**Kick-off: walk-behind automatic seedling transplanter**

We make planting machines for specialist growers and sell them through dealers. Their customers raise rapeseed seedlings in mats and set them out by hand on dry, tilled beds where a tractor cannot work. They need a machine that one person walks behind. It must take plants off the mats, set four rows and firm the soil.

It is a middle-priced product, 200 a year. Dealers repair it with ordinary workshop tools and catalogue parts. Processes and suppliers are open.

**Work**
- Rows 300 mm apart. Mats are 580 x 280 x 20 mm, in trays 600 x 280 x 30 mm.
- Plant spacing adjustable over at least 150 to 180 mm; depth adjustable, down to 40 mm.
- At least 0.55 m/s, and a reverse gear.
- 80 m of bed without fetching mats. It carries 200 N of mats in use and 250 N of spares.
- A full day away from mains power, with energy topped up in minutes.

**Handling**
- For headland turns the soil tools rise 120 mm clear of the ground within 2 s. The operator then holds no more than 100 N.
- At most 2.6 m long and 1.8 m wide, and 225 kg with mats.
- A hand hold 800 to 1,000 mm above the ground. Each hand may lean on the handles with 200 N, down or sideways.
- It stops when the operator lets go. Belts and chains are covered.

**Abuse**
- A stone that jams the planting gear must break nothing.
- Stones push the soil-firming tools up with 500 N. Gateposts hit the flanks beside the drive wheels with 1,000 N. Neither may leave a lasting bend.
- Dust, mud and hose washing, for five seasons of 200 hours.

The designer's answer:

## What the bed and the mat dictate

Rows lie 150 and 450 mm from the middle. Drive wheels on a 700 mm track keep their 40 mm tyres 80 mm from the outer rows, and the guide wheels ahead run in the same tracks.

On tilled soil I assume rolling drag of a fifth of the permitted 2,200 N weight, plus 120 N for each of four furrow openers. That is about 920 N, or 150 N m at each 640 mm wheel. The wheels slip at about 250 N m each, and the drive is sized for that.

## Choices that shape the machine

| Question | Taken | Rejected, and why |
|---|---|---|
| Energy | 2.6 kW petrol engine | Battery: 1 kW for 8 h is 8 kWh, about 55 kg of cells |
| Nose support | Two 400 mm wheels on trailing arms | Skids push loose soil into the rows |
| Drive to the wheels | Shafts and bevel gears in a 57 mm swing tube | Chain: 45 teeth of 12.7 pitch measure 182 mm, so the case is deep, and it needs a tensioner |
| Lifting | Hydraulic cylinder | Hand lever: 2,200 N x 0.186 m = 410 J a turn, or 820 N over half a metre |
| Planting motion | Crank and rocker, one needle a row | Rotary head: turns at half the speed, but needs non-circular gears for only 200 machines |

## From engine to soil

The belt (80:100), three spur stages (20:42, 17:51, 17:68) and the 15:45 bevels turn 1,800 rpm into 19 rpm, or 0.64 m/s. Sliding the first pinion on to a reverse shaft gives 0.49 m/s.

- **Torque:** the engine's 13.8 N m x 94.5 = 1,300 N m before losses, against 500 N m at slip. The wheels slip first, provided that the single A belt holds.
- **Last gear pair:** 167 N m / 0.068 m = 2.45 kN. Over a 26 mm face at module 2 that is 2,450 / (26 x 2 x 0.30) = 157 MPa, modest for case-hardened 16MnCr5.
- **Swing tube:** 1,100 N x 320 mm / 9,800 mm³ = 36 MPa in bending, which leaves room for jolts.
- **Steering:** a dog clutch for each wheel, opened from the grips.

## Rising at the headland

One cylinder pulls a beam between two levers on the swing arms. At 140 bar on 490 mm² it gives 6.9 kN. At the top of the lift its arm is 151 mm, so it gives 1,035 N m. At the permitted 225 kg the machine needs 2,207 N x 0.355 m = 783 N m if the drive wheels carry everything.

A tie rod lowers the guide wheels with the drive wheels. The pump turns ahead of the main clutch, so the machine can rise while it stands. Lowered, the levers rest on two depth screws; one turn changes the planting depth by 1 to 2 mm.

## Cutting a mat into plugs

The platform moves 23.3 mm a pick and the needle takes 21. A self-reversing screw gives 256 mm of travel, or 11 plugs. Then belts step the mat down 18 mm. A mat gives 32 x 11 = 352 plants, and the rack carries one spare for each row.

The planting drive leaves the gearbox behind the forward pinion, so spacing does not depend on engine speed. Change sprockets of 18 to 24 teeth set it. A friction limiter slips at 30 N m when a needle hits a stone.

In each arm a cam cocks a spring that pushes the plug off, 229 times a minute. Five seasons are 14 million strokes. At 50.6 N the 1.3 mm wire sees 8 x 1.2 x 50.6 x 9.7 / (π x 1.3³) = 683 MPa, about a third of its strength. It must be shot peened.

## Closing the furrow

Eight cambered discs hang in pairs from a sprung frame behind the needles. Each pair presses with 75 N; whether that firms dry soil has to be tested. The frame and its lugs belong to two weldments that meet at hinges some 600 mm apart, so I leave 2 mm between arm and lug on each side.

## Pieces at 200 machines a year

Laser cutting, sawing and welding need no dies. Sand casting needs only patterns.

| Pieces | Material | Process and what it asks |
|---|---|---|
| Frame plates, lugs | S235 | Laser cut, some bent; flat parts that weld square |
| Bars, posts, rack | S235, S355 | Sawn tube, drilled |
| Handles | S355, S235 | Bent tube, 50 mm radius |
| Gearbox and planting cases | A356 | Sand cast, 5 to 6 mm walls, 2° draft, then milled |
| Spur gears | 16MnCr5 | Hobbed and hardened |
| Highly loaded shafts, lift beam | 42CrMo4 | Bar, turned or drilled |
| Planting arms | 6061-T6 | Milled |
| Platform floor and walls | ASA | Routed, floor bent warm |
| Hood, rear cover, console | ASA | Thermoformed, with draft |
| Press discs | Acetal | Turned; soil sheds easily |

Engine, hydraulics, bevel gears, reversing screw, chains, belts, bearings, clutch levers and guide wheels are bought, so dealers can replace most of them from catalogues. The reversing screw, hexagon-bored bevel gears and studded belts are specials that we must stock.

## Cables and hoses

Five Bowden cables work the main clutch, both steering clutches, the planting clutch and the throttle. A push-pull cable shifts gear. They run down between the handle tubes, with the lead of the stop switch. Three hoses join pump, valve and cylinder. There is no battery.

## Building and servicing it

1. Weld the main frame; hang the gearbox; add the swing arms, lift and engine.
2. Build the rear frame with its planting drive and arms, then bolt it to the main frame's backbone.
3. Slide in the side bumpers; add the guide wheels, controls, platform, press gang, covers and rack.

The link belt opens by hand, so it comes off without removing the lift beam.

## Check against the brief

| Target | Verdict |
|---|---|
| Four rows at 300 mm; mat size | Met; lanes are 285 mm clear |
| Spacing 150 to 180 mm | Not shown: 140, 152, 168, 186 without wheel slip, but 4% of slip brings the widest under 180. A larger crank sprocket has to be worked out |
| Depth 40 mm | Just met on nominal sizes: about 41 below the line of the wheels, with the lift right down. The frame's scatter can use up that 1 mm, so the lift needs more travel downward |
| 0.55 m/s and reverse | 0.64 and 0.49 without wheel slip; 0.55 is met up to 13% of slip. If trials show more, the pulleys must change |
| 80 m without fetching mats | Met: 2 x 352 x 0.14 = 99 m at the closest spacing |
| 200 N and 250 N of mats | Not shown: the platform's 3 mm ASA floor spans 600 mm between bearers. Its sag and creep, and the rack's strength, have to be worked out, then tested |
| A day's energy | Met by refuelling: at 0.4 kg/kWh, 8 kWh take about 4.3 l, or two fills |
| 120 mm clear within 2 s | Met by calculation at 225 kg: about 150 under openers at their lowest; 98 mm of stroke at 73 mm/s takes 1.3 s |
| 100 N at the handles when lifted | Missed with full mats: about 70 N estimated with 82 N of mats on the platform; the other 118 N add 118 x 0.6 / 1.2 = 59 N, which makes about 130 N. The balance must change (see below), then be tested |
| 2.6 x 1.8 m | Met: 2.34 x 1.64 |
| 225 kg | Missed: the pieces add up to an estimated 254 kg with 200 N of mats and trays; the full 450 N makes it about 280 kg, 24% over. About 55 kg must go, more than thinner case plates and hollow feed rollers can give; what else, and the strength that is left, has to be worked out |
| Hand hold 800 to 1,000 mm | Partly missed: at work the loop is at 880, but the hold-to-run lever is on a grip at 625; with the machine lifted, that grip is at about 850. A second hold-to-run lever, on the loop, must pull the same clutch through a sixth Bowden cable. How two cables share the clutch's one arm and sheath stop has to be worked out, and the lever's clamp must open to go round the bent loop |
| 200 N a hand | Tube met: 212 MPa at its foot in S355, pushed sideways on the loop; the joints below it to be tested |
| Stops when let go; covers | Stopping to be tested: the clutch opens and a brake holds the belt. Chains are guarded, but the feed chain's guard lacks an inner wall and must get one. The belt's guard runs back to the side plate; if it ended ahead of the lift beam, about 200 mm of the upper run would be open at the side. A lip along its top keeps the long sheet off the belt, and its slot for the beam is open below, so that the guard lifts off. Partly missed for the belt: under the upper run that slot leaves an opening 138 mm long and up to 64 mm high, 26 mm from the belt, and a hand fits through. Above the guard about 110 mm stay open below the hood, with the belt only 20 mm under the guard's edge, and from the right a hand reaches the belt under the silencer, some 200 mm in. A shield that moves with the beam, and a cover for the belt's top and right side that clears beam, cables and hoses, have to be worked out |
| Jammed needle | Limiter fitted; to be tested |
| 500 N stones, 1,000 N flank knock | Side bumper 70 MPa, its cross tube 190, against 235 for S235; the bumper's rear mounts and the press gang to be tested |
| Mud, 1,000 hours | Sealed bearings; hose washing, wear of the chains and the open planting clutch, and spring life to be tested |
| Middle price | Not costed |

Weak spots, all still open:

- The centre of gravity lies about 35 mm behind the axle. The sprung press gang keeps the nose down, and the operator carries the tail when the machine is lifted. Let go then, it drops its tail towards his or her feet. With the platform full the centre lies (87 + 71) N m / 2,610 N = 61 mm behind, and it must come ahead of the axle: save the weight at the rear and move the engine forward, how far has to be worked out.
- With full payload at the estimated weight, the lift needs 970 of its 1,035 N m before friction, so it may not rise. The weight must come down, and friction be added to the sum.
- The rockers have 0.2 mm of end play and the cylinder's foot 0.4 mm. Welding scatter can use up both, so they need checking at assembly, and shims, which the model lacks.

The model below still lacks the rest of the belt's cover (slot, top and right side) and of the feed chain's, the new balance, the lighter parts and the second lever. All four hold up its release, the first two because someone could be hurt. It also lacks the larger crank sprocket, the lift's extra travel downward and the shims.

design.py (build123d, millimetres) builds the pieces and their assembly, and ends with product, the parts list, where each made piece names the folder of its shop programs. Its other words: bodies: what moves as one, the first standing still; joins: how the copies of a body hold; joints: a tree, each at 0 in the pose drawn; flexible: thin and springy; stops: copies that meet at the end of a range; loops: pins that close a linkage; couples: gears, screws, belts and cables; followers: pushed along until they touch; rolls: how it runs on the floor; springs: their two ends; cables: drawn only; order: each copy with the way it comes from, and how far; show: about six seconds of the product at work; along: threaded on before the wire is fixed; prop: only held or worked on; bends: pressed aside as the other moves; digs: goes into the ground; carries: the load of its use; yearly: how many are made in a year; spec: the ratings, loads, sizes and flows of such a product; drives: what moves each axis; tools: tool points with their payload. Part 1 of 6:

FILE: design.py
"""Walk-behind four-row transplanter for mat seedlings on dry beds.

x points forward, y to the left, z up; the origin lies on the ground under the drive axle.
A point of the side view is a two-figure Vector (x, z); angles in it run from forward (0) over up (90).
"""
import functools
import math
from bisect import bisect
from itertools import accumulate

from build123d import *


V = Vector
ORIGIN = V(0, 0)
SIDES = (-1, 1)  # right, left


def polar(r, a):
    return V(r * math.cos(math.radians(a)), r * math.sin(math.radians(a)))


def bearing_of(v):
    return math.degrees(math.atan2(v.Y, v.X))


def spot(origin, a, x, y=0):
    return origin + polar(x, a) + polar(y, a + 90)


# ---- Running gear
ROW_PITCH = 300
ROWS = [ROW_PITCH * (k - 1.5) for k in range(4)]
WHEEL_R, HALF_TRACK, TYRE_W, RIM_R, RIM_W, RIM_T = 320, 350, 40, 296, 30, 15
SPOKE_D, SPOKES, WHEEL_HUB_D, LUGS = 22, (28, 148, 268), 45, 18
AXLE = V(0, WHEEL_R)
SWING_L, SWING_A, SWING_Y, SWING_TUBE_D = 360, 160, 265, 57
PIVOT = AXLE - polar(SWING_L, SWING_A)
TUBE_FROM, TUBE_TO = 40, SWING_L - 74.5  # ends of the swing tube, from the pivot
DRUM_D, DRUM_BORE, DRUM_HALF, DRUM_PCD, COVER_T = 166, 140, 38, 153, 7
BEVEL_M, MITRE_Z, MITRE_FACE, MITRE_BACK, DRIVER_BACK = 3, 20, 14, 40, 50
BEVEL_Z, CROWN_Z, PINION_BACK, HEX_AF = 15, 45, 84, 17
HEAD_D, HEAD_BORE, HEAD_END, ACCESS_D = 100, 90, 36, 48
LIFT_RANGE, LIFT_ARM, LIFT_ARM_A, LIFT_ARM_Y, LIFT_ARM_T, LIFT_ARM_R = (-4, 30), 170, 80, 205, 12, (52, 21)
LIFT_EYE = PIVOT + polar(LIFT_ARM, LIFT_ARM_A)
RAM_FOOT = V(20, 391)
RAM_A = bearing_of(LIFT_EYE - RAM_FOOT)
FRONT, TRAIL_L, TRAIL_A, TRAIL_Y, GUIDE_R = V(1000, 365), 330, 210, 440, 200
GUIDE = FRONT + polar(TRAIL_L, TRAIL_A)
TIE_ARM, TIE_ARM_A, TIE_Y = 127, 48, -272
TIE_EYE = FRONT + polar(TIE_ARM, TIE_ARM_A)
TIE_L, TIE_A = (TIE_EYE - LIFT_EYE).length, bearing_of(TIE_EYE - LIFT_EYE)
TIE_SLEEVE, TIE_SLEEVE_L, TIE_THREAD, TIE_SPARE, TIE_EYES = 230, 160, 30, 20, (45, 70)

# ---- Main frame
PLATE_T, FRAME_IN, DECK_Z, BED_Z = 5, 130, 415, 304
FRAME_OUT = FRAME_IN + PLATE_T
CROSS_MEMBER, BACKBONE_L, BACKBONE_BOLTS = V(20, 290), 275, (108, 255)
BUMPER, BUMPER_D, BUMPER_Y, BUMPER_L, BUMPER_PITCH, BUMPER_YAW = V(440, 272), 38, 480, 680, 5.5, 12.5
SOCKET, SOCKET_L, SOCKET_BOLTS = 45, 80, (20, 60)

# ---- Engine and gearbox
MODULE, BACKLASH, GEAR_FACE, PINION_Z, PTO_Z, FINAL_Z = 2, 0.15, (2, 28), 17, 51, 68
SLIDER_Z, LAY_Z, REVERSE_Z, SLIDER_Y, SLIDER_FACE, SHIFT_TRAVEL = 20, 42, 22, 28, 12, 29  # forward, neutral half way, reverse
SHAFT_D, PIN_D, GEAR_PIN, GEARBOX_A = 20, 6, 34, 158
STATIONS = list(accumulate([0] + [MODULE * teeth // 2 for teeth in (PINION_Z + FINAL_Z, PINION_Z + PTO_Z, SLIDER_Z + LAY_Z)]))
PTO, LAY, INPUT = (PIVOT + polar(s, GEARBOX_A) for s in STATIONS[1:])
GEARBOX_ROOM, GEARBOX_HALF, GEARBOX_LUG, CAST_WALL, CAST_DRAFT = 44, 61, 18, 5, 2
IDLER_REACH, LAY_REACH = MODULE * (SLIDER_Z + REVERSE_Z) / 2, STATIONS[3] - STATIONS[2]
IDLER_A = 180 - math.degrees(math.acos((IDLER_REACH ** 2 + LAY_REACH ** 2 - (MODULE * (PINION_Z + LAY_Z) / 2) ** 2) / (2 * IDLER_REACH * LAY_REACH)))
GEARBOX_POCKETS = [V(STATIONS[3], 0) + polar(IDLER_REACH, s * IDLER_A) for s in SIDES]  # shift rail above, reverse shaft below
RAIL, REVERSE = (spot(PIVOT, GEARBOX_A, q.X, q.Y) for q in GEARBOX_POCKETS)
POCKET_D, POCKET_FACE, POCKET_END, JOURNAL_D, SHIFT_ROD = 20, 46, 56, 16, 36
GEARBOX_RADII, SPIGOT_D, SPIGOT_FROM = (79, 34, 52), 66, 51
GEARBOX_BOLTS = [(-64, -64), (20, -90), (20, 90), (120, -87), (120, 87), (250, -57), (250, 57)]
GEARBOX_STAYS, GEARBOX_DOWELS = [(-64, 64), (290, 0)], [(70, -90), (70, 90)]
CLUTCH_PULLEY_D, PULLEY_D, BELT_Y = 80, 100, 74
ENGINE = V(620, 410)
ENGINE_OUT = ENGINE + V(-40, 45)
BELT_L, BELT_A = (ENGINE_OUT - INPUT).length, bearing_of(ENGINE_OUT - INPUT)
ENGINE_FACE, ENGINE_END, PUMP_Y, PUMP_BOLTS, BRACKET_T, CLUTCH_BOLTS = 30, 103, 134, 40, 4, [polar(62, a) for a in (240, 315)]
CLUTCH_ARM, CLUTCH_ARM_A, CLUTCH_TURN, SHIELD_Z, SHIELD_SCREWS = 75, 275, 10, 518, [(x, -60) for x in (235, 305)]
ENGINE_FEET, ENGINE_SLIDE, FILLER_X = [(ENGINE.X + x, y) for x in (-96, 66) for y in (-78, -2)], 12, ENGINE.X - 30
BELT_GUARD_Y, BELT_GUARD_SCREWS = 107, [(x, 120) for x in (525, 625)]
SLEEVE_KEYWAY = (6.1, 12.9)  # DIN 6885, 6 x 6, sliding
DOG_FACE, DOG_D, DOG_H, DOG_A, DOG_DRAFT, DOG_TRAVEL, DOG_PIN = 76, 50, 4, 48, 8, 5, 67
SLEEVE_L, GROOVE_Y, GROOVE_W, KEY_Y, SPRING_L, SEAT_L = 30, 99, 13.5, 96, 18, 4
SPRING_SEAT = DOG_FACE + SLEEVE_L + SPRING_L
SEAT_BACK = SPRING_SEAT + SEAT_L
FORK_ARM, FORK_TAIL, FORK_A, FORK_T, FORK_REACH = 60, 96, 215, 12, 54  # from the shaft to the fulcrum and to the cable
FULCRUM, CABLE_HOLE = PIVOT - polar(FORK_ARM, FORK_A), PIVOT + polar(FORK_TAIL, FORK_A)
HOUSING_D, HOUSING_END, PIVOT_D, BUSH_L, BUSH_FROM, FLANGE_T = 76, 198, 60, 25, 118, 8
FLANGE_BOLTS = [polar(52, 45 + 90 * k) for k in range(4)]
VALVE, RED_LEVER_A, RED_LEVER_L = V(-230, 450), 146, 372

# ---- Planting drive
PITCH, ROLLER_D, PLATE_R, SPROCKET_Z, MAIN_Z, FEED_Z = 9.525, 6.35, 4.1, 16, 20, 32  # chain 06B-1
MAIN_LINKS, MAIN_Y, CASE_LINKS, CASE_A, FEED_LINKS, FEED_Y = 132, -81, 70, 190.5, 42, -202
RIDER_D, RIDER_REACH, MAIN_RIDER, FEED_RIDER = 20, FRAME_IN + MAIN_Y, 75, 27


def pitch_radius(teeth):
    return PITCH / 2 / math.sin(math.pi / teeth)


def tangents(circles):
    """For a line that runs anticlockwise round circles (centre, radius): the bearing at which it leaves each, and how far it has turned on it."""
    ways = [bearing_of(q - p) - math.degrees(math.acos((r - t) / (q - p).length)) for (p, r), (q, t) in zip(circles, circles[1:] + circles[:1])]
    return ways, [(ways[k] - ways[k - 1]) % 360 - 360 * (r < 0) for k, (p, r) in enumerate(circles)]


def chain_runs(wheels):
    """The arcs and straights of a chain: the pitches in each, and a function that gives the point at a share of it."""
    (ways, turns), runs = tangents(wheels), []
    for (p, r), (q, t), a, turn in zip(wheels, wheels[1:] + wheels[:1], ways, turns):
        start, end = p + polar(r, a), q + polar(t, a)
        runs.append((math.radians(turn) / 2 / math.asin(PITCH / 2 / r), lambda f, p=p, r=r, a=a, turn=turn: p + polar(r, a - turn * (1 - f))))
        runs.append(((end - start).length / PITCH, lambda f, start=start, end=end: start + (end - start) * f))
    return runs


def tightened(z1, z2, centres, links, along):
    """Driver at the origin, rider and driven sprocket on +x, with the rider pushed into the slack run until the chain is taut."""
    r1, r2, rider = pitch_radius(z1), pitch_radius(z2), RIDER_D / 2 + PLATE_R
    high = r1 + (r2 - r1) * along / centres + rider
    low = max(0, *((r + rider) ** 2 - x ** 2 for r, x in ((r1, along), (r2, centres - along)))) ** 0.5
    for _ in range(30):
        wheels = [(ORIGIN, r1), (V(along, -(low + high) / 2), -rider), (V(centres, 0), r2)]
        low, high = ((low + high) / 2, high) if sum(n for n, _ in chain_runs(wheels)) > links else (low, (low + high) / 2)
    return wheels


CRANK, CASE_L = V(-269, 177), PITCH * (CASE_LINKS - SPROCKET_Z) / 2
GATE, SLOPE_A = CRANK + V(-196, 75), 129
CROSS, SCREW = CRANK + polar(CASE_L, CASE_A), GATE + V(-77, -44)
MAIN_L, MAIN_A, FEED_L, FEED_A = (CRANK - PTO).length, bearing_of(CRANK - PTO) % 360, (SCREW - CROSS).length, bearing_of(SCREW - CROSS)
MAIN_WHEELS, FEED_WHEELS = tightened(MAIN_Z, MAIN_Z, MAIN_L, MAIN_LINKS, MAIN_RIDER), tightened(SPROCKET_Z, FEED_Z, FEED_L, FEED_LINKS, FEED_RIDER)
CASE_WHEELS = [(V(x, 0), pitch_radius(SPROCKET_Z)) for x in (0, CASE_L)]
RIDERS = [spot(p, a, wheels[1][0].X, wheels[1][0].Y) for p, a, wheels in ((PTO, MAIN_A, MAIN_WHEELS), (CROSS, FEED_A, FEED_WHEELS))]
TROUGH_R, TROUGH_HALF, TROUGH_T, TROUGH_LEAN, TROUGH_POSTS, ROOF_T = 43, 10, 1.2, 18, (V(125, 0), V(450, 20)), 2.5
STOP_FACE, STOP_SLEEVE_L, STOP_PIN_Y, STOP_KEY_Y, LIMITER_PIN = 75, 23, 59, 63.5, 31
STOP_PIVOT, STOP_TURN, STOP_EYE, STOP_EYE_Y, STOP_HOOK, STOP_SPRING = CRANK + V(-46.5, 52.5), 13.5, 55, 63.5, 66, 33
CASES, CASE_HALF, CASE_ROOM, CASE_R, CASE_CHAIN_Y, SPROCKET_PIN = (-600, 0, 600), 35, 18, 38, -8, 14
CASE_BOLTS = [(x, y) for x in (50, CASE_L - 50) for y in (-41, 41)]
CASE_DOWELS = [(CASE_L / 2, y) for y in (-40, 40)]
CASE_SIDES = (-1, 1, -1, 1)  # the side of each row on which its case lies
# The needle's tip stabs 32 below the wheels, in a hole 40 long, and all but stands over the ground as the plug is pushed off.
CRANK_R, CRANK_A, TAIL_L, TAIL_A, ROCKER_L, ROCKER_AT, NEEDLE_TIP = 47, 55.5, 65, 102, 150, 160, 214
ROCKER = CRANK - polar(ROCKER_AT, MAIN_A)
CRANK_PIN = CRANK + polar(CRANK_R, CRANK_A)
REACH = (ROCKER - CRANK_PIN).length
TAIL_BEARING = bearing_of(ROCKER - CRANK_PIN) - math.degrees(math.acos((TAIL_L ** 2 + REACH ** 2 - ROCKER_L ** 2) / (2 * TAIL_L * REACH)))
TAIL_PIN, ARM_A = CRANK_PIN + polar(TAIL_L, TAIL_BEARING), TAIL_BEARING - TAIL_A
ARM_HALF, POCKET_HALF, WEB_OFF, ROCKER_OFF, NOSE_L, NOSE_TOP = 19, 7, 40, 26, 125, -18
ARM_SCREWS, SCREW_SINK, NEEDLE_SCREWS, NEEDLE_W, NEEDLE_T, NEEDLE_SLIDE = [(-52, 14), (22, 29), (-36, -20), (72, 11)], 5.4, (91, 107), 21, 2.5, 3
CAM_LOW, CAM_LIFT, CAM_DROP_A, CAM_RISE, CAM_T, CAM_KEY_A, TOE_R = 11, 16, 206, 200, 8, 270, 3
PUSH_WIRE, PUSH_SPRING_D, PUSH_COILS, PUSH_FREE_L, PUSH_SEAT_L = 1.3, 11, 14.5, 56, 49  # the seat's length is that with the rod right out

# ---- Seedling platform; (s, n) is up its slope and out of its floor, from the gate
FLOOR_T, FLOOR_FROM, FLOOR_FLAT, FLOOR_R, FLOOR_BEND, FLOOR_END = 3, 24, 295, 500, 12, 210
WALL_T, WALL_H, WALL_SCREWS, END_SCREWS = 15, 40, (115, 235, 500), (V(36, 11), V(36, 27))
PLATFORM_HALF = 2 * ROW_PITCH + WALL_T / 2
TRAVERSE, SCREW_LEAD, SCREW_D, SCREW_ENDS = 128, 46.6, 28, (-180, 143)
FEED_ROLLERS, FEED_ROLLER_D, FEED_BELT_T, FEED_BELT_W, FEED_SHAFT_D = (V(78, -23.5), V(268, -23.5)), 43, 2, 172, 12
FEED_LEVER_Y, FEED_LEVER_A, FEED_SWING, FEED_STEP, PAWL_PIVOT, RATCHET_A = ROW_PITCH, 205, 50, 45, polar(30, 274), 319
RAIL_HALF, GATE_W, SCREW_SLOT_A, KEEPER_R = 745, 25, 104, 28
HOLD_ROD, HOLD_FINGERS, FINGER_D, FINGER_KNEE = V(17, 128), (-70, 70), 5, V(48, 32.5)

# ---- Handle, guards and press gang
BEAM, HANDLE_Y, HANDLE_D, HANDLE_A, HANDLE_FOOT_A = V(-592, 140), 270, 25, 133, 118
HANDLE_FOOT = BEAM + polar(20, HANDLE_FOOT_A)
HANDLE_KINK = HANDLE_FOOT + polar(150, HANDLE_FOOT_A)
HANDLE_TOP, GRIP_A, GRIP_END = HANDLE_KINK + polar(463, HANDLE_A), 182, 220
GUIDE_RODS, GUIDE_OFF, GUIDE_ROD_D, GUIDE_BOLTS = (20, 340), 62, 16, [(-22, 36), (22, 36)]
LOOP_AT, LOOP_BOLTS, CONSOLE_BAR_AT, CONSOLE, CONSOLE_PADS, CONSOLE_PAD_H = 44, (32, 54), 400, V(-954, 615), (-100, 100), 66
CONSOLE_LEVER_Y, WEB_TOP, WEB_DEPTH = 165, 330, 34
GUARD_LEGS, GUARD_OUT, MARKER = (V(-528, 215), V(-400, 215)), 810, V(-560, 185)
PRESS_PIVOT, PRESS_BAR, POST_A, PRESS_RANGE, PRESS_STOP = V(-618, 242), V(-728, 198), 97, (-10, 28), 70
PRESS_ARM_T, PRESS_PLAY = 20, 2  # the welded gang floats on its shoulder screws, with this gap between each arm and its lug
PRESS_ARM_L, PRESS_ARM_A = (PRESS_BAR - PRESS_PIVOT).length, bearing_of(PRESS_BAR - PRESS_PIVOT) % 360
POST_TOP = PRESS_BAR + polar(30, POST_A + 90)  # the post's axis, level with the bar
DISC_R, DISC_RIM, CAMBER, DISC_OFF, POST_PITCH = 80, 12, 14, 52, 25
DISC_DROP = (POST_TOP.Y - (DISC_OFF + DISC_RIM / 2) * math.sin(math.radians(CAMBER)) - DISC_R * math.cos(math.radians(CAMBER))) / math.sin(math.radians(POST_A))

# ---- Rack, openers and covers
RACK, RACK_A, RACK_L, RACK_W, RACK_TUBE = V(-349, 640), 5, 640, 1130, 25
POST_SECTION, SHANK_SECTION = (40, 30, 2), (35, 25, 2)
OPENER_AT, LEG_AT, OPENER_BOLTS, BLADE_BOLTS, LEG_BOLTS = 238, 540, (285, 335), (480, 505), (375, 410)
TRAY_L, TRAY_W, TRAY_H = 600, 280, 30
HOOD_Z, HOOD_WALL, SHEET_PLAY, TRIM, PAD_Z, NOSE_PAD = 500, 3, 0.06, 7, 533, V(795, 592)
HOOD_PADS, COVER_PADS, COVER_REAR, COVER_A = (V(95, PAD_Z), NOSE_PAD), (V(-160, PAD_Z), V(-60, PAD_Z)), V(-285, 376), 20
PANEL_SCREWS = [(y, z) for y in (-65, 65) for z in (400, 505)]


# ---- Places
def at(p, y=0, s=-1, a=0):
    """A piece at side-view point p, its z across the machine toward side s and its x at angle a."""
    x = polar(1, a)
    return Location(Plane((p.X, y, p.Y), x_dir=(x.X, 0, x.Y), z_dir=(0, s, 0)))


def aim(p, y=0, a=90):
    """A piece at side-view point p, its z at angle a and its y across the machine."""
    z = polar(1, a)
    return Location(Plane((p.X, y, p.Y), x_dir=(z.Y, 0, -z.X), z_dir=(z.X, 0, z.Y)))


def on_slope(p):
    return spot(GATE, SLOPE_A, p.X, -p.Y)


def in_slope(p):
    return V((p - GATE).dot(polar(1, SLOPE_A)), (p - GATE).dot(polar(1, SLOPE_A - 90)))


def slope(y=0, p=ORIGIN, turn=0):
    """A piece of the platform: its x up the slope, its y out of the floor."""
    return at(on_slope(p), y, 1, SLOPE_A - turn)


def on_floor(run, n=0):
    """The point n above the platform's floor, so far up it from the gate."""
    turn = min(max(math.degrees((run - FLOOR_FLAT) / FLOOR_R), 0), FLOOR_BEND)
    past = run - FLOOR_FLAT - math.radians(turn) * FLOOR_R
    return V(FLOOR_FLAT, -FLOOR_R) + polar(FLOOR_R + n, 90 - turn) + polar(past, -turn)


def on_handle(along, off=0):
    return spot(HANDLE_KINK, HANDLE_A, along, -off)


def on_rack(x, up=0):
    return spot(RACK, RACK_A, x, up)


def on_bumper(s, back=0):
    """Along a side bumper, from its front corner: z points rearward and y up."""
    return aim(BUMPER, s * BUMPER_Y, 180 + BUMPER_PITCH) * Rot(-s * BUMPER_YAW, 0, 0) * Rot(0, 0, -90) * Pos(0, 0, back)


FLOOR_TOP = FLOOR_FLAT + math.radians(FLOOR_BEND) * FLOOR_R + FLOOR_END
RODS = [in_slope(on_handle(along, GUIDE_OFF)) for along in GUIDE_RODS]
FLIP = Rot(180, 0, 0)


# ---- Sketches and features
def outline(points, r=0):
    """A polygon with corners rounded to r, or to a third figure of the point."""
    corners = [(V(p[0], p[1]), p[2] if len(p) > 2 else r) if isinstance(p, tuple) else (p, r) for p in points]
    ends, edges = [], []
    for k, (p, radius) in enumerate(corners):
        u, w = (corners[k - 1][0] - p).normalized(), (corners[(k + 1) % len(corners)][0] - p).normalized()
        half = math.radians(u.get_angle(w)) / 2
        ends.append((p + u * radius / math.tan(half), p + w * radius / math.tan(half)))
        if radius:
            edges.append(Edge.make_three_point_arc(ends[-1][0], p + (u + w).normalized() * (radius / math.sin(half) - radius), ends[-1][1]))
    edges += [Edge.make_line(ends[k - 1][1], ends[k][0]) for k in range(len(ends)) if (ends[k - 1][1] - ends[k][0]).length > 1e-6]
    return upright(edges)


def upright(edges):
    face = Face(Wire(edges))
    return face if face.normal_at().Z > 0 else -face


def wrap(*circles):
    """The outline that runs anticlockwise round circles (centre, radius); a negative radius makes a hollow."""
    circles = [(V(c), r) for c, r in circles]
    (ways, turns), edges = tangents(circles), []
    for k, (p, r) in enumerate(circles):
        (q, t), turn = circles[(k + 1) % len(circles)], turns[k]
        if r:
            edges.append(Edge.make_three_point_arc(*(p + polar(r, ways[k - 1] + turn * f) for f in (0, 0.5, 1))))
        edges.append(Edge.make_line(p + polar(r, ways[k]), q + polar(t, ways[k])))
    return upright(edges)


def oblong(w, h, r=0, centre=ORIGIN, a=0):
    return outline([spot(centre, a, i * w / 2, j * h / 2) for i, j in ((-1, -1), (1, -1), (1, 1), (-1, 1))], r)


def slot(w, start, end):
    return wrap((start, w / 2), (end, w / 2))


def corners_round(*sides):
    """The corners of a polygon whose sides (centre, distance, bearing) touch circles."""
    reach = [(p.dot(polar(1, a)) + r, a) for p, r, a in sides]
    return [spot(ORIGIN, a, r, (t - r * math.cos(math.radians(b - a))) / math.sin(math.radians(b - a))) for (r, a), (t, b) in zip(reach, reach[1:])]


def disc(d, centre=ORIGIN):
    return Face(Wire.make_circle(d / 2, Plane(centre)))


def hexagon(af):
    return outline([polar(af / math.sqrt(3), 60 * k) for k in range(6)])


def folded(points, t, r):
    """The section of sheet t thick whose middle runs through points, with bends of inner radius r."""
    points, sides = [V(p) for p in points], []
    ways = [bearing_of(q - p) for p, q in zip(points, points[1:])]
    for s in SIDES:
        side = []
        for p, a, b in zip(points, ways[:1] + ways, ways + ways[-1:]):
            turn = (b - a + 180) % 360 - 180
            q = p + polar(s * t / 2 / math.cos(math.radians(turn / 2)), a + turn / 2 + 90)
            side.append((q.X, q.Y, 0 if not turn else r if turn * s > 0 else r + t))
        sides += side[::s]
    return outline(sides)


def prism(sketch, z0, z1, mode=Mode.ADD, taper=0):
    extrude(Pos(0, 0, z0) * sketch, amount=z1 - z0, mode=mode, taper=taper)


def plate(sketch, t):
    prism(sketch, -t / 2, t / 2)


def window(*sketches):
    for sketch in sketches:
        prism(sketch, -1500, 1500, Mode.SUBTRACT)


def bores(d, *centres):
    window(*(disc(d, V(c)) for c in centres or [ORIGIN]))


def rod(d, z0, z1, bore=0):
    prism(disc(d), z0, z1)
    if bore:
        bores(bore)


def box_tube(w, h, wall, z0, z1):
    prism(oblong(w, h, 1.5 * wall), z0, z1)
    window(oblong(w - 2 * wall, h - 2 * wall, 0.5 * wall))


def drilled(d, start, way, depth):
    extrude(Plane(start, z_dir=way) * disc(d), amount=depth, mode=Mode.SUBTRACT)


def cross_holes(d, *heights, a=0):
    for z in heights:
        drilled(d, polar(-100, a) + V(0, 0, z), polar(1, a), 200)


def turned(points, mode=Mode.ADD):
    """Revolves a half section of (radius, z) points about z."""
    revolve(Plane.XZ * outline(points), Axis.Z, mode=mode)


def bent_tube(points, d, wall, r):
    with BuildPart() as tube:
        with BuildLine() as path:
            FilletPolyline(*points, radius=r)
        with BuildSketch(Plane(points[0], z_dir=V(points[1]) - V(points[0]))):
            Circle(d / 2)
            Circle(d / 2 - wall, mode=Mode.SUBTRACT)
        sweep(path=path.wire())
    return tube.part


def involute(module, teeth, backlash, r):
    """Half a tooth's angle, in degrees, at radius r."""
    base = module * teeth / 2 * math.cos(math.radians(20))
    roll = math.acos(min(base / r, 1))
    return math.degrees((math.pi / 2 - backlash / module) / teeth + math.tan(math.radians(20)) - math.radians(20) - math.tan(roll) + roll)


def gear_outline(teeth):
    root, tip = MODULE * (teeth / 2 - 1.25), MODULE * (teeth / 2 + 1)
    low = max(root, MODULE * teeth / 2 * math.cos(math.radians(20)))
    radii, edges = (low, (low + tip) / 2, tip), []
    for k in range(teeth):
        mid, step = 360 * k / teeth, 360 / teeth
        rise, fall = ([polar(r, mid + s * involute(MODULE, teeth, BACKLASH, r)) for r in radii] for s in SIDES)
        foot = involute(MODULE, teeth, BACKLASH, low)
        edges += [Edge.make_three_point_arc(*rise), Edge.make_line(rise[2], fall[2]), Edge.make_three_point_arc(*fall), Edge.make_line(polar(root, mid + foot), polar(root, mid + step - foot))]
        if low > root:
            edges += [Edge.make_line(polar(root, mid - foot), rise[0]), Edge.make_line(fall[0], polar(root, mid + foot))]
    return upright(edges)


def sprocket_outline(teeth):
    """Teeth for 06B chain, with a gap on +x."""
    r, seat, step, edges = pitch_radius(teeth), 0.51 * ROLLER_D, 360 / teeth, []
    lip, tip = V(r, 0) + polar(seat, 118), polar(r + 2, 0.42 * step)
    for k in range(teeth):
        lips, tips = ([spot(ORIGIN, k * step, p.X, s * p.Y) for s in SIDES] for p in (lip, tip))
        edges += [Edge.make_line(tips[0], lips[0]), Edge.make_three_point_arc(lips[0], polar(r - seat, k * step), lips[1]), Edge.make_line(lips[1], tips[1]), Edge.make_line(tips[1], polar(r + 2, (k + 0.58) * step))]
    return upright(edges)


def floor_band(start, end, low, high):
    """The side view of a layer that follows the platform's floor."""
    bend = [FLOOR_FLAT + math.radians(FLOOR_BEND) * FLOOR_R * f for f in (0, 0.5, 1)]
    edges = [Edge.make_line(on_floor(run, low), on_floor(run, high)) for run in (start, end)]
    for n in (low, high):
        edges += [Edge.make_line(on_floor(start, n), on_floor(bend[0], n)), Edge.make_three_point_arc(*(on_floor(run, n) for run in bend)), Edge.make_line(on_floor(bend[2], n), on_floor(end, n))]
    return upright(edges)


def crown(row, slope, n, wall):
    """A cover's section at a row (x, half width, height): flat below, as full as n, with 3 degrees of draft; or its inside, a wall's thickness in."""
    (x, half, high), turns = row + V(0, 0, TRIM), [k * math.pi / 400 for k in range(401)]
    lean, rise = 0.05 * high, [abs(math.sin(t)) ** (2 / n) if 0 < k < 400 else 0 for k, t in enumerate(turns)]
    fine = [V(x, (half - lean * r) * math.copysign(abs(math.cos(t)) ** (2 / n), math.cos(t)), high * r) for t, r in zip(turns, rise)]
    run = [0, *accumulate((b - a).length for a, b in zip(fine, fine[1:]))]
    spots = [(bisect(run, s := run[-1] * k / 16) - 1, s) for k in range(1, 16)]
    points = [fine[0], *(fine[i] + (fine[i + 1] - fine[i]) * ((s - run[i]) / (run[i + 1] - run[i])) for i, s in spots), fine[-1]]
    outward = [V(0, 1, 0), *((fine[i + 1] - fine[i]).cross(V(1, 0, 0)).normalized() for i, _ in spots), V(0, -1, 0)]
    points = [q - out * wall * math.hypot(1, out.Y * q.Y / half * slope.Y + out.Z * q.Z / high * slope.Z) for q, out in zip(points, outward)]
    ways = [V(0, -lean, way * high).normalized() * (run[-1] / 16) for way in (1, -1)]
    return Wire([Edge.make_spline(points, ways, parameters=list(range(17)), scale=False), Edge.make_line(points[-1], points[0])])


def dome(rows, n, pads, wall=0):
    """A smooth cover with the seats of its screws (x, z), or the room inside it; its end faces lean in, and it runs on below z = 0, to be trimmed there later."""
    rows = [V(row) for row in rows]
    steps = [rows[min(k + 1, len(rows) - 1)] - rows[max(k - 1, 0)] for k in range(len(rows))]
    x0, x1, top = rows[0].X + wall + 1, rows[-1].X - wall - 1, 200
    with BuildPart() as p:
        add(Pos(0, 0, -TRIM) * Solid.make_loft([crown(row, step / step.X, n, wall) for row, step in zip(rows, steps)]))
        extrude(Plane.XZ * outline([(x0, -TRIM), (x1, -TRIM), (x1 - 0.15 * top, top), (x0 + 0.15 * top, top)]), amount=300, both=True, mode=Mode.INTERSECT)
        add([pad(x, 0, z, wall) for x, z in pads], mode=Mode.SUBTRACT)
        crest = p.faces().sort_by(SortBy.AREA)[-1]
        fillet([edge for edge in crest.edges() if edge.center().Z > 0], 6 - wall)
    return p.part


def shell_of(form):
    add(form())
    add(form(HOOD_WALL), mode=Mode.SUBTRACT)
    split(bisect_by=Plane.XY)


def pad(x, y, z, grow=0):
    """The dished seat of a cover's screw, with its floor at z."""
    return Solid.make_cone(16 + grow * 0.6, 16 + grow * 0.6 + 36, 60, Plane((x, y, z - grow)))


# ---- Standard parts
# Nuts have a nylon insert or lock each other; screws in tapped metal are set with medium threadlocker.
HEX_HEADS = {5: (8, 3.5, 4.7, 6.2), 6: (10, 4, 5.2, 7), 8: (13, 5.3, 6.8, 9.2), 10: (16, 6.4, 8.4, 11.4), 12: (18, 7.5, 10.8, 14.4), 16: (24, 10, 14.8, 19)}  # across flats, head, nut, nut with its insert
SHOULDER_SCREWS = {8: (6, 11, 13, 5.5), 10: (8, 13, 16, 7), 12: (10, 16, 18, 8), 16: (12, 18, 24, 10)}  # ISO 7379: thread, its length, head, its height
CAP_HEADS = {5: (8.5, 4), 6: (10, 5), 8: (13, 6)}  # diameter, key
BEARINGS = {204: (17, 29, 47, 14), 6004: (20, 27, 42, 12), 6201: (12, 18.4, 32, 10), 6205: (25, 33.6, 52, 15)}  # bore, inner ring, outside, width
SEAT_D, WASHER_T = SHAFT_D + 0.01, 1.6  # k6


def seat(bearing):
    """The bore of its housing, N7."""
    return BEARINGS[bearing][2] - 0.02


@functools.cache
def make_hex_bolt(d, length):
    with BuildPart() as p:
        prism(hexagon(HEX_HEADS[d][0]), 0, HEX_HEADS[d][1])
        rod(d, -length, 0)
    return p.part


@functools.cache
def make_nut(d, thin=False):
    flats, _, body, high = HEX_HEADS[d]
    with BuildPart() as p:
        prism(hexagon(flats), 0, d / 2 if thin else body)
        if not thin:
            turned([(0, body), (0.47 * flats, body), (0.4 * flats, high), (0, high)])
        bores(d)
    return p.part


@functools.cache
def make_cap_screw(d, length):
    with BuildPart() as p:
        rod(CAP_HEADS[d][0], 0, d)
        rod(d, -length, 0)
        prism(hexagon(CAP_HEADS[d][1]), 0.45 * d, d, Mode.SUBTRACT)
    return p.part


@functools.cache
def make_set_screw(d, length):
    with BuildPart() as p:
        rod(d, -length, 0)
        prism(hexagon(d / 2), -d / 2, 0, Mode.SUBTRACT)
    return p.part


@functools.cache
def make_shoulder_screw(d, length):
    (thread, reach, head, high), shoulder = SHOULDER_SCREWS[d], length + 0.2
    with BuildPart() as p:
        rod(thread, -reach, 0)
        rod(d - 0.02, 0, shoulder)
        rod(head, shoulder, shoulder + high)
        prism(hexagon(d / 2), shoulder + 0.4 * high, shoulder + high, Mode.SUBTRACT)
    return p.part


@functools.cache
def make_ring(bore, d, length):
    """Bushes, washers, dowels and coil springs, standing on z = 0."""
    with BuildPart() as p:
        rod(d, 0, length, bore)
    return p.part


@functools.cache
def make_spring_pin(d, length):
    """Lies along x, centred."""
    with BuildPart() as p:
        Cylinder(d / 2, length, rotation=(0, 90, 0))
        Cylinder(0.3 * d, length, rotation=(0, 90, 0), mode=Mode.SUBTRACT)
    return p.part


def torsion_spring(bore, wire, z0, z1, *legs):
    """A coil round z, and the straight runs (from, to) of its legs."""
    with BuildPart() as p:
        rod(bore + 2 * wire, z0, z1, bore)
        for a, b in legs:
            extrude(Plane(a, z_dir=b - a) * disc(wire), amount=(b - a).length)
    return p.part


def make_bearing_ring(size, outer):
    bore, inner, d, width = BEARINGS[size]
    return make_ring(inner + 0.2, d, width) if outer else make_ring(bore, inner, width)


@functools.cache
def make_plug(d, head, depth, high=4):
    """Its head bears on z = 0."""
    with BuildPart() as p:
        turned([(0, 1), (d / 2 - 2, 1), (d / 2 - 2, -depth), (d / 2, -depth), (d / 2, 0), (head / 2, 0), (head / 2, high, 2), (0, high)])
    return p.part


@functools.cache
def make_tube_plug(inside, outside):
    """For a square tube whose end lies on z = 0."""
    with BuildPart() as p:
        prism(oblong(inside, inside, 3), -10, 0)
        prism(oblong(inside - 5, inside - 5, 1), -10, 0, Mode.SUBTRACT)
        prism(oblong(outside, outside, 4), 0, 4)
        chamfer(p.faces().sort_by(Axis.Z)[-1].edges(), 2)
    return p.part


def chain_pins(wheels):
    runs = chain_runs(wheels)
    ends = list(accumulate(n for n, _ in runs))
    return [runs[k := bisect(ends, s)][1](1 - (ends[k] - s) / runs[k][0]) for s in range(round(ends[-1]))]


def gap_bearings(wheels):
    """Where a roller lies in the driver, and one in the driven sprocket."""
    pins = sorted(chain_pins(wheels), key=lambda q: q.X)
    return bearing_of(pins[0]), bearing_of(pins[-1] - wheels[-1][0])


def make_chain(wheels):
    with BuildPart() as p:
        for z in (-5.4, 2.9):
            prism(wrap(*((q, r + PLATE_R) for q, r in wheels)), z, z + 2.5)
        window(wrap(*((q, r - PLATE_R) for q, r in wheels)))
        with Locations(*chain_pins(wheels)):
            Cylinder(ROLLER_D / 2, 11.6)
    return p.part


@functools.cache
def make_sprocket(teeth):
    with BuildPart() as p:
        plate(sprocket_outline(teeth), 5.3)
        rod(34, 0, 22, SHAFT_D)
        cross_holes(PIN_D, SPROCKET_PIN)
    return p.part


def bevel_gear(teeth, mate, face, blank):
    """Straight bevel teeth with the apex at the origin and a tooth on +x, on a blank of (radius, z) points from the heel inward."""
    cone, reach = math.degrees(math.atan2(teeth, mate)), BEVEL_M * math.hypot(teeth, mate) / 2
    virtual, toe = teeth / math.cos(math.radians(cone)), 1 - face / reach
    heel = lambda h: polar(reach, 90 - cone) + polar(h, -cone)
    radii = [BEVEL_M * (virtual / 2 + h) for h in (-1.6, -0.6, 0, 0.5, 0.95)]
    flank = [(heel(r - BEVEL_M * virtual / 2), r * math.radians(involute(BEVEL_M, virtual, 0.35, r))) for r in radii]
    ring = [V(q.X, s * w, q.Y) for s in SIDES for q, w in flank[::s]]
    tooth = Solid.make_loft([Wire.make_polygon([q * f for q in ring]) for f in (toe + 0.005, 0.995)], True)
    root, under = heel(-1.3 * BEVEL_M), heel(-1.9 * BEVEL_M)
    with BuildPart() as p:
        turned([(0, under.Y * toe), under * toe, root * toe, root, under, *blank, (0, blank[-1][1])])
        with PolarLocations(0, teeth):
            add(tooth)
    return p.part


# ==== Main frame


def make_side_plate():
    edge = [(-112, 305), (0, 255), (170, 160), (330, 92), (400, 92), (500, 225), (900, 235), (1040, 320), (1040, 420), (990, 480), (950, 480), (950, 330), (900, BED_Z - 6), (490, BED_Z - 6), (460, 315), (260, 332), (200, 345), (110, DECK_Z), (-112, DECK_Z, 0)]
    with BuildPart() as p:
        plate(outline(edge, 8), PLATE_T)
        bores(HOUSING_D + 2, PIVOT)  # this hole and the four round it are wide, so that the housing finds the gearbox's spigot
        bores(10, *(spot(PIVOT, FORK_A, q.X, q.Y) for q in FLANGE_BOLTS))
        bores(50.4, FRONT)
        bores(BUMPER_D + 0.4, BUMPER)
        bores(24, INPUT + polar(SHIFT_ROD, GEARBOX_A))
        bores(6.6, spot(PTO, MAIN_A, TROUGH_POSTS[0].X, TROUGH_POSTS[0].Y))
        bores(9, *(spot(PIVOT, GEARBOX_A, *q) for q in GEARBOX_STAYS), *(on_rack(OPENER_AT, -down) for down in OPENER_BOLTS), *(on_rack(LEG_AT, -down) for down in LEG_BOLTS))
        bores(8.4, CABLE_HOLE)
        window(slot(9, *(spot(PTO, MAIN_A, MAIN_RIDER, y) for y in (-31, -7))))  # the rider slides down to tighten the main chain
        bores(18, RAM_FOOT)  # for the key
        window(oblong(300, 30, 14.9, V(700, 264)), oblong(70, 40, 15, V(-10, 345)))
    return p.part


def make_cable_adjuster():
    # The sheath ends in its head, and only the wire goes on to the fork
    with BuildPart() as p:
        prism(hexagon(10), 10, 18)
        rod(8, -12, 10, 5.6)
    return p.part


STOP_LUG = STOP_PIVOT - V(6 + STOP_SPRING + 4 + PLATE_T, STOP_EYE)
ADJUSTERS = [*(at(CABLE_HOLE, s * FRAME_OUT, s) for s in SIDES), aim(STOP_LUG, -STOP_EYE_Y, 180)]


def make_cross_member():
    with BuildPart() as p:
        box_tube(40, 40, 3, -FRAME_IN, FRAME_IN)
    return p.part


def make_backbone():
    with BuildPart() as p:
        box_tube(40, 2 * CASE_HALF, 3, 0, BACKBONE_L)
        cross_holes(16.5, *BACKBONE_BOLTS, a=90)
    return p.part


def make_backbone_sleeve():
    return make_ring(11, 16, 2 * CASE_HALF)  # carries the bolt's clamping force across the tube


def make_engine_bed():
    with BuildPart() as p:
        prism(oblong(320, 2 * FRAME_OUT - 4, 8, V(660, 0)), -6, 0)
        window(*(oblong(9 + 2 * ENGINE_SLIDE, 9, 4.4, V(q)) for q in ENGINE_FEET))  # the engine slides to tighten the belt
        bores(6, *BELT_GUARD_SCREWS)
        window(oblong(110, 170, 20, V(605, 0)), oblong(50, 170, 20, V(740, 0)))
    return p.part


def make_valve_deck():
    half = [(-270, 90), (-150, 90), (-108, FRAME_OUT - 2), (108, FRAME_OUT - 2)]
    with BuildPart() as p:
        prism(outline([(x, s * y) for s in SIDES for x, y in half[::-s]], 8), 0, 4)
        bores(6.6, *((VALVE.X + s * 26, -50) for s in SIDES))
        window(*(oblong(190, 80, 20, V(-5, s * 65)) for s in SIDES))
    return p.part


def make_nose_plate():
    with BuildPart() as p:
        plate(folded([(0, 0), (0, 160), (95, 160)], 5, 6), 2 * FRAME_IN)
        for z in (-80, 0, 80):
            drilled(13, (60, 150, z), (0, 1, 0), 20)
    return p.part


def make_pivot_housing():
    """Sits on the gearbox's spigot, closes the steering clutch in grease, and carries the swing arm in two bushes. z is the distance from the machine's middle."""
    r, outer = SPIGOT_D / 2, HOUSING_D / 2
    with BuildPart() as p:
        turned([(r, SPIGOT_FROM + 0.5), (r + 0.5, SPIGOT_FROM), (outer - 0.5, SPIGOT_FROM), (outer, SPIGOT_FROM + 0.5), (outer, HOUSING_END - 0.5), (outer - 0.5, HOUSING_END), (r + 0.5, HOUSING_END), (r, HOUSING_END - 0.5)])
        cross_holes(14.5, GROOVE_Y + DOG_TRAVEL / 2, a=90)
    return p.part


def make_housing_flange():
    with BuildPart() as p:
        prism(wrap(*((q, 11) for q in FLANGE_BOLTS)), 0, FLANGE_T)
        bores(HOUSING_D + 0.4)
        bores(9, *FLANGE_BOLTS)
    return p.part


HOUSINGS = [at(PIVOT, 0, s, FORK_A) for s in SIDES]


def make_front_housing():
    with BuildPart() as p:
        turned([(20.5, 0.5), (21, 0), (24.5, 0), (25, 0.5), (25, 29.5), (24.5, 30), (21, 30), (20.5, 29.5)])
    return p.part


def make_ram_lug():
    foot = CROSS_MEMBER.Y + 20 - RAM_FOOT.Y
    with BuildPart() as p:
        plate(wrap(((-65, foot), 0), ((15, foot), 0), (ORIGIN, 20)), 8)
        bores(16.3)
    return p.part


def make_fork_lug():
    with BuildPart() as p:
        prism(wrap(((FRAME_IN - GROOVE_Y, -9), 0), ((FRAME_IN - GROOVE_Y, 9), 0), (ORIGIN, 8.5)), -8, 0)
        bores(6)
    return p.part


FORKS = [aim(FULCRUM + polar(5.1, FORK_A - 90), s * GROOVE_Y, FORK_A + 90) for s in SIDES]


def make_cover_post(length=PAD_Z - HOOD_WALL - DECK_Z - 4):
    with BuildPart() as p:
        rod(16, -length, 0)
        drilled(6, (0, 0, 0), (0, 0, -1), 16)
    return p.part


def make_nose_post():
    return make_cover_post(NOSE_PAD.Y - HOOD_WALL - BED_Z)


# ==== Bumpers


def make_bumper_cross_tube():
    half, slant = BUMPER_Y - SOCKET / 2 / math.cos(math.radians(BUMPER_YAW)), 30 * math.tan(math.radians(BUMPER_YAW))
    with BuildPart() as p:
        rod(BUMPER_D, -half - 20, half + 20, BUMPER_D - 4)
        extrude(Plane.XZ * outline([(-30, -half - slant), (30, -half + slant), (30, half - slant), (-30, half + slant)]), amount=30, both=True, mode=Mode.INTERSECT)
    return p.part


def make_bumper_socket():
    with BuildPart() as p:
        box_tube(SOCKET, SOCKET, 3, 0, SOCKET_L)
        cross_holes(9, SOCKET_BOLTS[1], a=90)  # the bolt works in shear, and its nut is only run up snug
    return p.part


SOCKETS = [on_bumper(s, back) * turn for s in SIDES for back, turn in ((-25, Location()), (BUMPER_L, Rot(0, 180, 0)))]


def make_bumper_tube():
    with BuildPart() as p:
        rod(BUMPER_D, -12, BUMPER_L - 13, BUMPER_D - 4)
        cross_holes(9, SOCKET_BOLTS[1] - 25, BUMPER_L - SOCKET_BOLTS[1], a=90)
    return p.part


def make_bumper_gusset():
    """Lies between the rear socket and the side case plate."""
    yaw = math.radians(BUMPER_YAW)
    gap = BUMPER_Y + (BUMPER_L - SOCKET_L) * math.sin(yaw) - SOCKET / 2 * math.cos(yaw) - CASES[2] + CASE_HALF
    with BuildPart() as p:
        plate(outline([ORIGIN, polar(65, BUMPER_YAW), (65 * math.cos(yaw), -gap), (0, -gap)]), 6)
    return p.part


def make_case_strut():
    with BuildPart() as p:
        box_tube(40, 20, 2, 0, 205)
    return p.part


DEPTH_A = LIFT_ARM_A + LIFT_RANGE[0] - math.degrees(math.acos((LIFT_ARM_R[0] - LIFT_ARM_R[1]) / LIFT_ARM))  # square to the lift lever's edge
DEPTH_HIGH, DEPTH_HALF, DEPTH_SCREW_L = 36, 12, 80
DEPTH_TIP = LIFT_ARM_R[0] - (BUMPER - PIVOT).dot(polar(1, DEPTH_A))


def make_depth_lug():
    """The machine sinks until its lift levers lie on the screws in these lugs."""
    with BuildPart() as p:
        plate(disc(56) + oblong(2 * DEPTH_HALF, DEPTH_HIGH + 10, 3, V(0, DEPTH_HIGH / 2 + 5)), 12)
        bores(BUMPER_D + 0.4)
        drilled(8, (-30, DEPTH_HIGH, 0), (1, 0, 0), 60)
    return p.part


# ==== Engine and belt
ENGINE_NAME = "petrol engine 171 cc, 2.6 kW, camshaft output 20 mm at 1800 rpm, recoil start, magneto"

def make_engine_block():
    """The crankshaft lies on z, which points to the starter; the cylinder leans to the rear."""
    out, floor = ENGINE_OUT - ENGINE, BED_Z - ENGINE.Y
    barrel = Plane((0, 0, 35), x_dir=(0, 0, 1), z_dir=polar(1, 155))
    with BuildPart() as p:
        prism(oblong(148, 172, 20, V(-21, floor + 102)), -30, 90)  # crankcase
        prism(oblong(192, 16, 0, V(-15, floor + 8)), -12, 92)  # feet
        for x, y in ENGINE_FEET:
            prism(oblong(34, 40, 0, V(x - ENGINE.X, floor + 36)), -y - 18, -y + 18, Mode.SUBTRACT)
            drilled(9, (x - ENGINE.X, floor, -y), (0, 1, 0), 17)
        with Locations(barrel.location):
            Cylinder(40, 150, align=(Align.CENTER, Align.CENTER, Align.MIN))
            with Locations(*[(0, 0, 105 + 8 * k) for k in range(6)]):
                Box(100, 98, 2.5)  # fins
            with Locations((0, 0, 175)):
                Box(92, 76, 56)  # head and valve cover
        prism(disc(70, out), -ENGINE_FACE - BRACKET_T, -ENGINE_FACE)
        drilled(25.2, (out.X, out.Y, -35), (0, 0, 1), 25)
        for q in CLUTCH_BOLTS:
            drilled(8, out + q - V(0, 0, ENGINE_FACE), (0, 0, 1), 18)
        prism(oblong(110, 26, 12, V(-225, 70)), 45, 71)  # exhaust pipe
        prism(oblong(150, 84, 30, V(-350, 58)), 15, 108)  # silencer
        with Locations(*[(-395 + 15 * k, 58, 108) for k in range(7)]):
            Box(6, 50, 8, mode=Mode.SUBTRACT)  # slots of its shield
        extrude(Plane((-310, 16, 80), z_dir=(0, -1, 0)) * (disc(22) - disc(19)), amount=28)  # tail pipe
        for x, y in SHIELD_SCREWS:
            extrude(Plane((x - ENGINE.X, SHIELD_Z - ENGINE.Y, -y), z_dir=(0, -1, 0)) * disc(14), amount=20)
            drilled(6, (x - ENGINE.X, SHIELD_Z - ENGINE.Y, -y), (0, -1, 0), 10)
        with Locations((-60, 92, 20), (40, 92, 20)):
            Box(20, 36, 80)  # tank brackets
    return p.part


def make_engine_cowl():
    with BuildPart() as p:
        turned([(0, 92), (96, 92), (96, 160, 14), (74, 164), (66, 205), (60, 220, 5), (0, 220)])  # fan cover and recoil starter
        with PolarLocations(72, 20):
            with Locations((0, 0, 186)):
                Box(16, 7, 26, mode=Mode.SUBTRACT)
        prism(oblong(108, 122, 24, V(-160, 36)), 100, 192)  # air cleaner
        fillet(p.edges().filter_by_position(Axis.Z, 191.9, 192.1).filter_by_position(Axis.X, -220, -100), 10)
        prism(disc(62, V(-160, 14)), 192, 197)
        prism(oblong(60, 50, 10, V(-100, 36)), 92, 150)  # carburettor
        prism(oblong(24, 60, 8, V(-52, 56), 45), 196, 214)  # pull handle
    return p.part


def make_engine_tank():
    with BuildPart() as p:
        with Locations((-15, 143, 0)):
            Box(250, 66, 200)
        fillet(p.edges(), 18)
        neck = Plane((FILLER_X - ENGINE.X, 176, 0), z_dir=(0, 1, 0))
        extrude(neck * disc(44), amount=32)
        extrude(neck.offset(32) * disc(56), amount=22)  # filler cap, level with the hood
    return p.part


def make_engine_shaft():
    with BuildPart() as p:
        rod(25, 11, BELT_Y - 36)
        rod(SHAFT_D, 11, ENGINE_END)
        prism(oblong(6, 5, 0, V(10, 0)), 44, ENGINE_END, Mode.SUBTRACT)
        drilled(8, (0, 0, ENGINE_END), (0, 0, -1), 25)
    return p.part


def make_heat_shield():
    """Stands between silencer and hood, with air on both sides."""
    with BuildPart() as p:
        prism(oblong(180, 110, 20, V(270, -58)), 0, 1)
        bores(6.6, *SHIELD_SCREWS)
    return p.part


@functools.cache
def make_key(w, length):
    with BuildPart() as p:
        extrude(Plane.YZ * oblong(w, length, w / 2 - 0.01), amount=min(w, 7))
    return p.part


def belt_groove(d):
    """ISO 4183 groove for section A, round z = 0."""
    r = d / 2
    turned([(r + 4, -6.76), (r + 4, 6.76), (r - 9, 2.03), (r - 9, -2.03)], Mode.SUBTRACT)


CLUTCH_NAME = "cable-operated plate clutch with spring-applied brake, 20 N m, A pulley 80, bore 20, cable travel 13"
CLUTCH_STOP = polar(CLUTCH_ARM, CLUTCH_ARM_A) + V(-60, 0)  # takes the cable's sheath


def make_clutch_pulley():
    r = CLUTCH_PULLEY_D / 2 + 3.3
    with BuildPart() as p:
        turned([(10, -36), (15, -36), (15, -24), (50, -24, 2), (50, -12), (r, -12), (r, 10), (18, 10), (18, 12), (10, 12)])
        belt_groove(CLUTCH_PULLEY_D)
        window(oblong(12.3, 5, 0, V(6.15, 0)))
    return p.part


def make_clutch_plate():
    """Carries the brake lining, on which springs press the pulley until the arm is pulled. z is the machine's -y."""
    back = -ENGINE_FACE - BRACKET_T
    with BuildPart() as p:
        prism(wrap((ORIGIN, 48), (CLUTCH_STOP, 9), (CLUTCH_BOLTS[1], 12)), back - 8, back)
        prism(oblong(8, 16, 2, CLUTCH_STOP), back - 20, back - 8)
        drilled(6, CLUTCH_STOP + V(-5, 0, back - 12), (1, 0, 0), 10)
        bores(30.2)
        bores(9, *CLUTCH_BOLTS)
    return p.part


def make_clutch_arm():
    back = -ENGINE_FACE - BRACKET_T - 8.1
    with BuildPart() as p:
        prism(disc(80) + wrap((ORIGIN, 14), (polar(CLUTCH_ARM, CLUTCH_ARM_A), 6)), back - 7.8, back)
        bores(30.1)
    return p.part


def make_pump_bracket():
    """Lies round the engine's shaft; z is the machine's -y."""
    inner, outer = -ENGINE_FACE - BRACKET_T / 2, -PUMP_Y + BRACKET_T / 2
    with BuildPart() as p:
        extrude(Plane.XZ * folded([(-45, inner), (72, inner), (72, outer), (-26, outer)], BRACKET_T, 5), amount=70, both=True)
        prism(outline([(-45, -68), (50, -68), (62, -42), (80, -42, 0), (80, 42, 0), (62, 42), (15, 52), (-45, 52)], 6), -PUMP_Y, 0, Mode.INTERSECT)
        prism(outline([(-50, -80), (70, -80), (62, -42), (15, -52), (-50, -52)]), -PUMP_Y, -PUMP_Y + BRACKET_T, Mode.SUBTRACT)
        for sketch in (slot(70.2, ORIGIN, V(-100, 0)), *(disc(9, q) for q in CLUTCH_BOLTS)):
            prism(sketch, inner - 3, inner + 3, Mode.SUBTRACT)
        for sketch in (disc(46), *(disc(9, V(0, s * PUMP_BOLTS)) for s in SIDES)):
            prism(sketch, outer - 3, outer + 3, Mode.SUBTRACT)
    return p.part


def make_pump_coupling():
    """The half on the engine; the other comes on the pump's shaft."""
    with BuildPart() as p:
        turned([(10, BELT_Y + 12), (22, BELT_Y + 12), (22, ENGINE_END + 11), (16, ENGINE_END + 11), (16, ENGINE_END + 1), (10, ENGINE_END + 1)])
        prism(oblong(60, 12.2), ENGINE_END + 1, ENGINE_END + 11, Mode.SUBTRACT)
        window(oblong(12.3, 5, 0, V(6.15, 0)))
    return p.part


def make_input_pulley():
    with BuildPart() as p:
        turned([(10, -9.5), (10.5, -10), (53.3, -10), (53.3, 10), (18, 10), (18, 27.5), (17.5, 28), (10.5, 28), (10, 27.5)])
        belt_groove(PULLEY_D)
        cross_holes(PIN_D, 19)
    return p.part


def make_drive_belt():
    """Closed by hand round the lift beam."""
    r, section = PULLEY_D / 2, [(3.3, -6.5), (3.3, 6.5), (-4.7, 3.59), (-4.7, -3.59)]
    with BuildPart() as p:
        sweep(Plane((-r, 0, 0), x_dir=(-1, 0, 0), z_dir=(0, 1, 0)) * outline(section), wrap((ORIGIN, r), ((BELT_L, 0), CLUTCH_PULLEY_D / 2)).outer_wire())
    return p.part


def make_belt_guard():
    """The lift beam swings in its slot, which is open below so that the guard lifts off. A lip along the top stiffens it."""
    rear, front = V(174, 63), V(546, 206)
    side = [(505, -1), (645, -1), (645, 92, 10), (546, 92, 10), (front.X, front.Y, 10), (rear.X, rear.Y, 5), (201, 43), (262, 32, 5), (262, 64, 5), (305, 80), (400, 80, 10), (400, 16, 10), (505, 16, 4)]
    with BuildPart() as p:
        extrude(Plane.YZ.offset(160) * folded([(FRAME_IN, 1), (BELT_GUARD_Y, 1), (BELT_GUARD_Y, 220)], 2, 2), amount=500)
        extrude(Plane.XZ * outline(side), amount=140, both=True, mode=Mode.INTERSECT)
        extrude(aim(rear, 0, bearing_of(front - rear)) * Pos(0, 0, 20) * folded([(8, BELT_GUARD_Y), (-5, BELT_GUARD_Y), (-5, BELT_GUARD_Y - 15)], 2, 2), amount=355)
        bores(6.6, *BELT_GUARD_SCREWS)
    return p.part


# ==== Gearbox


def gearbox_wall(less=0):
    big, side, end = (radius - less for radius in GEARBOX_RADII)
    return wrap((ORIGIN, big), (GEARBOX_POCKETS[0], side), ((STATIONS[3], 0), end), (GEARBOX_POCKETS[1], side))


def case_room(outline, depth):
    with BuildPart() as p:
        prism(outline, 0, depth, taper=CAST_DRAFT)
        fillet(p.faces().sort_by(Axis.Z)[-1].edges(), 2)
    return p.part


def gearbox_room():
    return case_room(gearbox_wall(6), GEARBOX_ROOM)


def case_casting(wall, room, seats, lugs, depth, top, lug, stock, feet=(), bosses=()):
    """Half of a case as cast, its joint on z = 0, with stock on the faces that are milled."""
    with BuildPart() as p:
        prism(wall, 0, depth + CAST_WALL, taper=CAST_DRAFT)
        fillet(p.faces().sort_by(Axis.Z)[-1].edges(), 7)
        for foot in feet:
            prism(foot, 0, lug - 2, taper=CAST_DRAFT)
        for centres, r, high in ((seats, 28, top), (lugs, 10.5, lug), *bosses):
            with Locations(*centres):
                Cone(r, r - (high + stock) * math.tan(math.radians(CAST_DRAFT)), high + stock, align=(Align.CENTER, Align.CENTER, Align.MIN))
        add(room, mode=Mode.SUBTRACT)
        if stock:
            extrude(p.faces().sort_by(Axis.Z)[0], amount=stock)
    return p.part


def case_machining(casting, seats, bolts, dowels, depth):
    with BuildPart() as p:
        add(casting)
        for q in seats:
            prism(disc(seat(6004), V(q)), depth - 1, depth + BEARINGS[6004][3], Mode.SUBTRACT)
        bores(32, *seats)
        bores(9, *bolts)
        bores(6, *dowels)
    return p.part


CABLE_BOSS = V(STATIONS[3] + SHIFT_ROD, 0)


def gearbox_casting(stock=0):
    lugs = GEARBOX_BOLTS + GEARBOX_STAYS + GEARBOX_DOWELS
    feet = [wrap(((min(max(x, 0), STATIONS[3]), 0), 18), ((x, y), 11.5)) for x, y in lugs]
    bosses = [([ORIGIN], 37, GEARBOX_HALF), ([CABLE_BOSS], 14, GEARBOX_HALF), (GEARBOX_POCKETS, 21, GEARBOX_HALF)]
    return case_casting(gearbox_wall(), gearbox_room(), [(x, 0) for x in STATIONS], lugs, GEARBOX_ROOM, GEARBOX_HALF, GEARBOX_LUG, stock, feet, bosses)
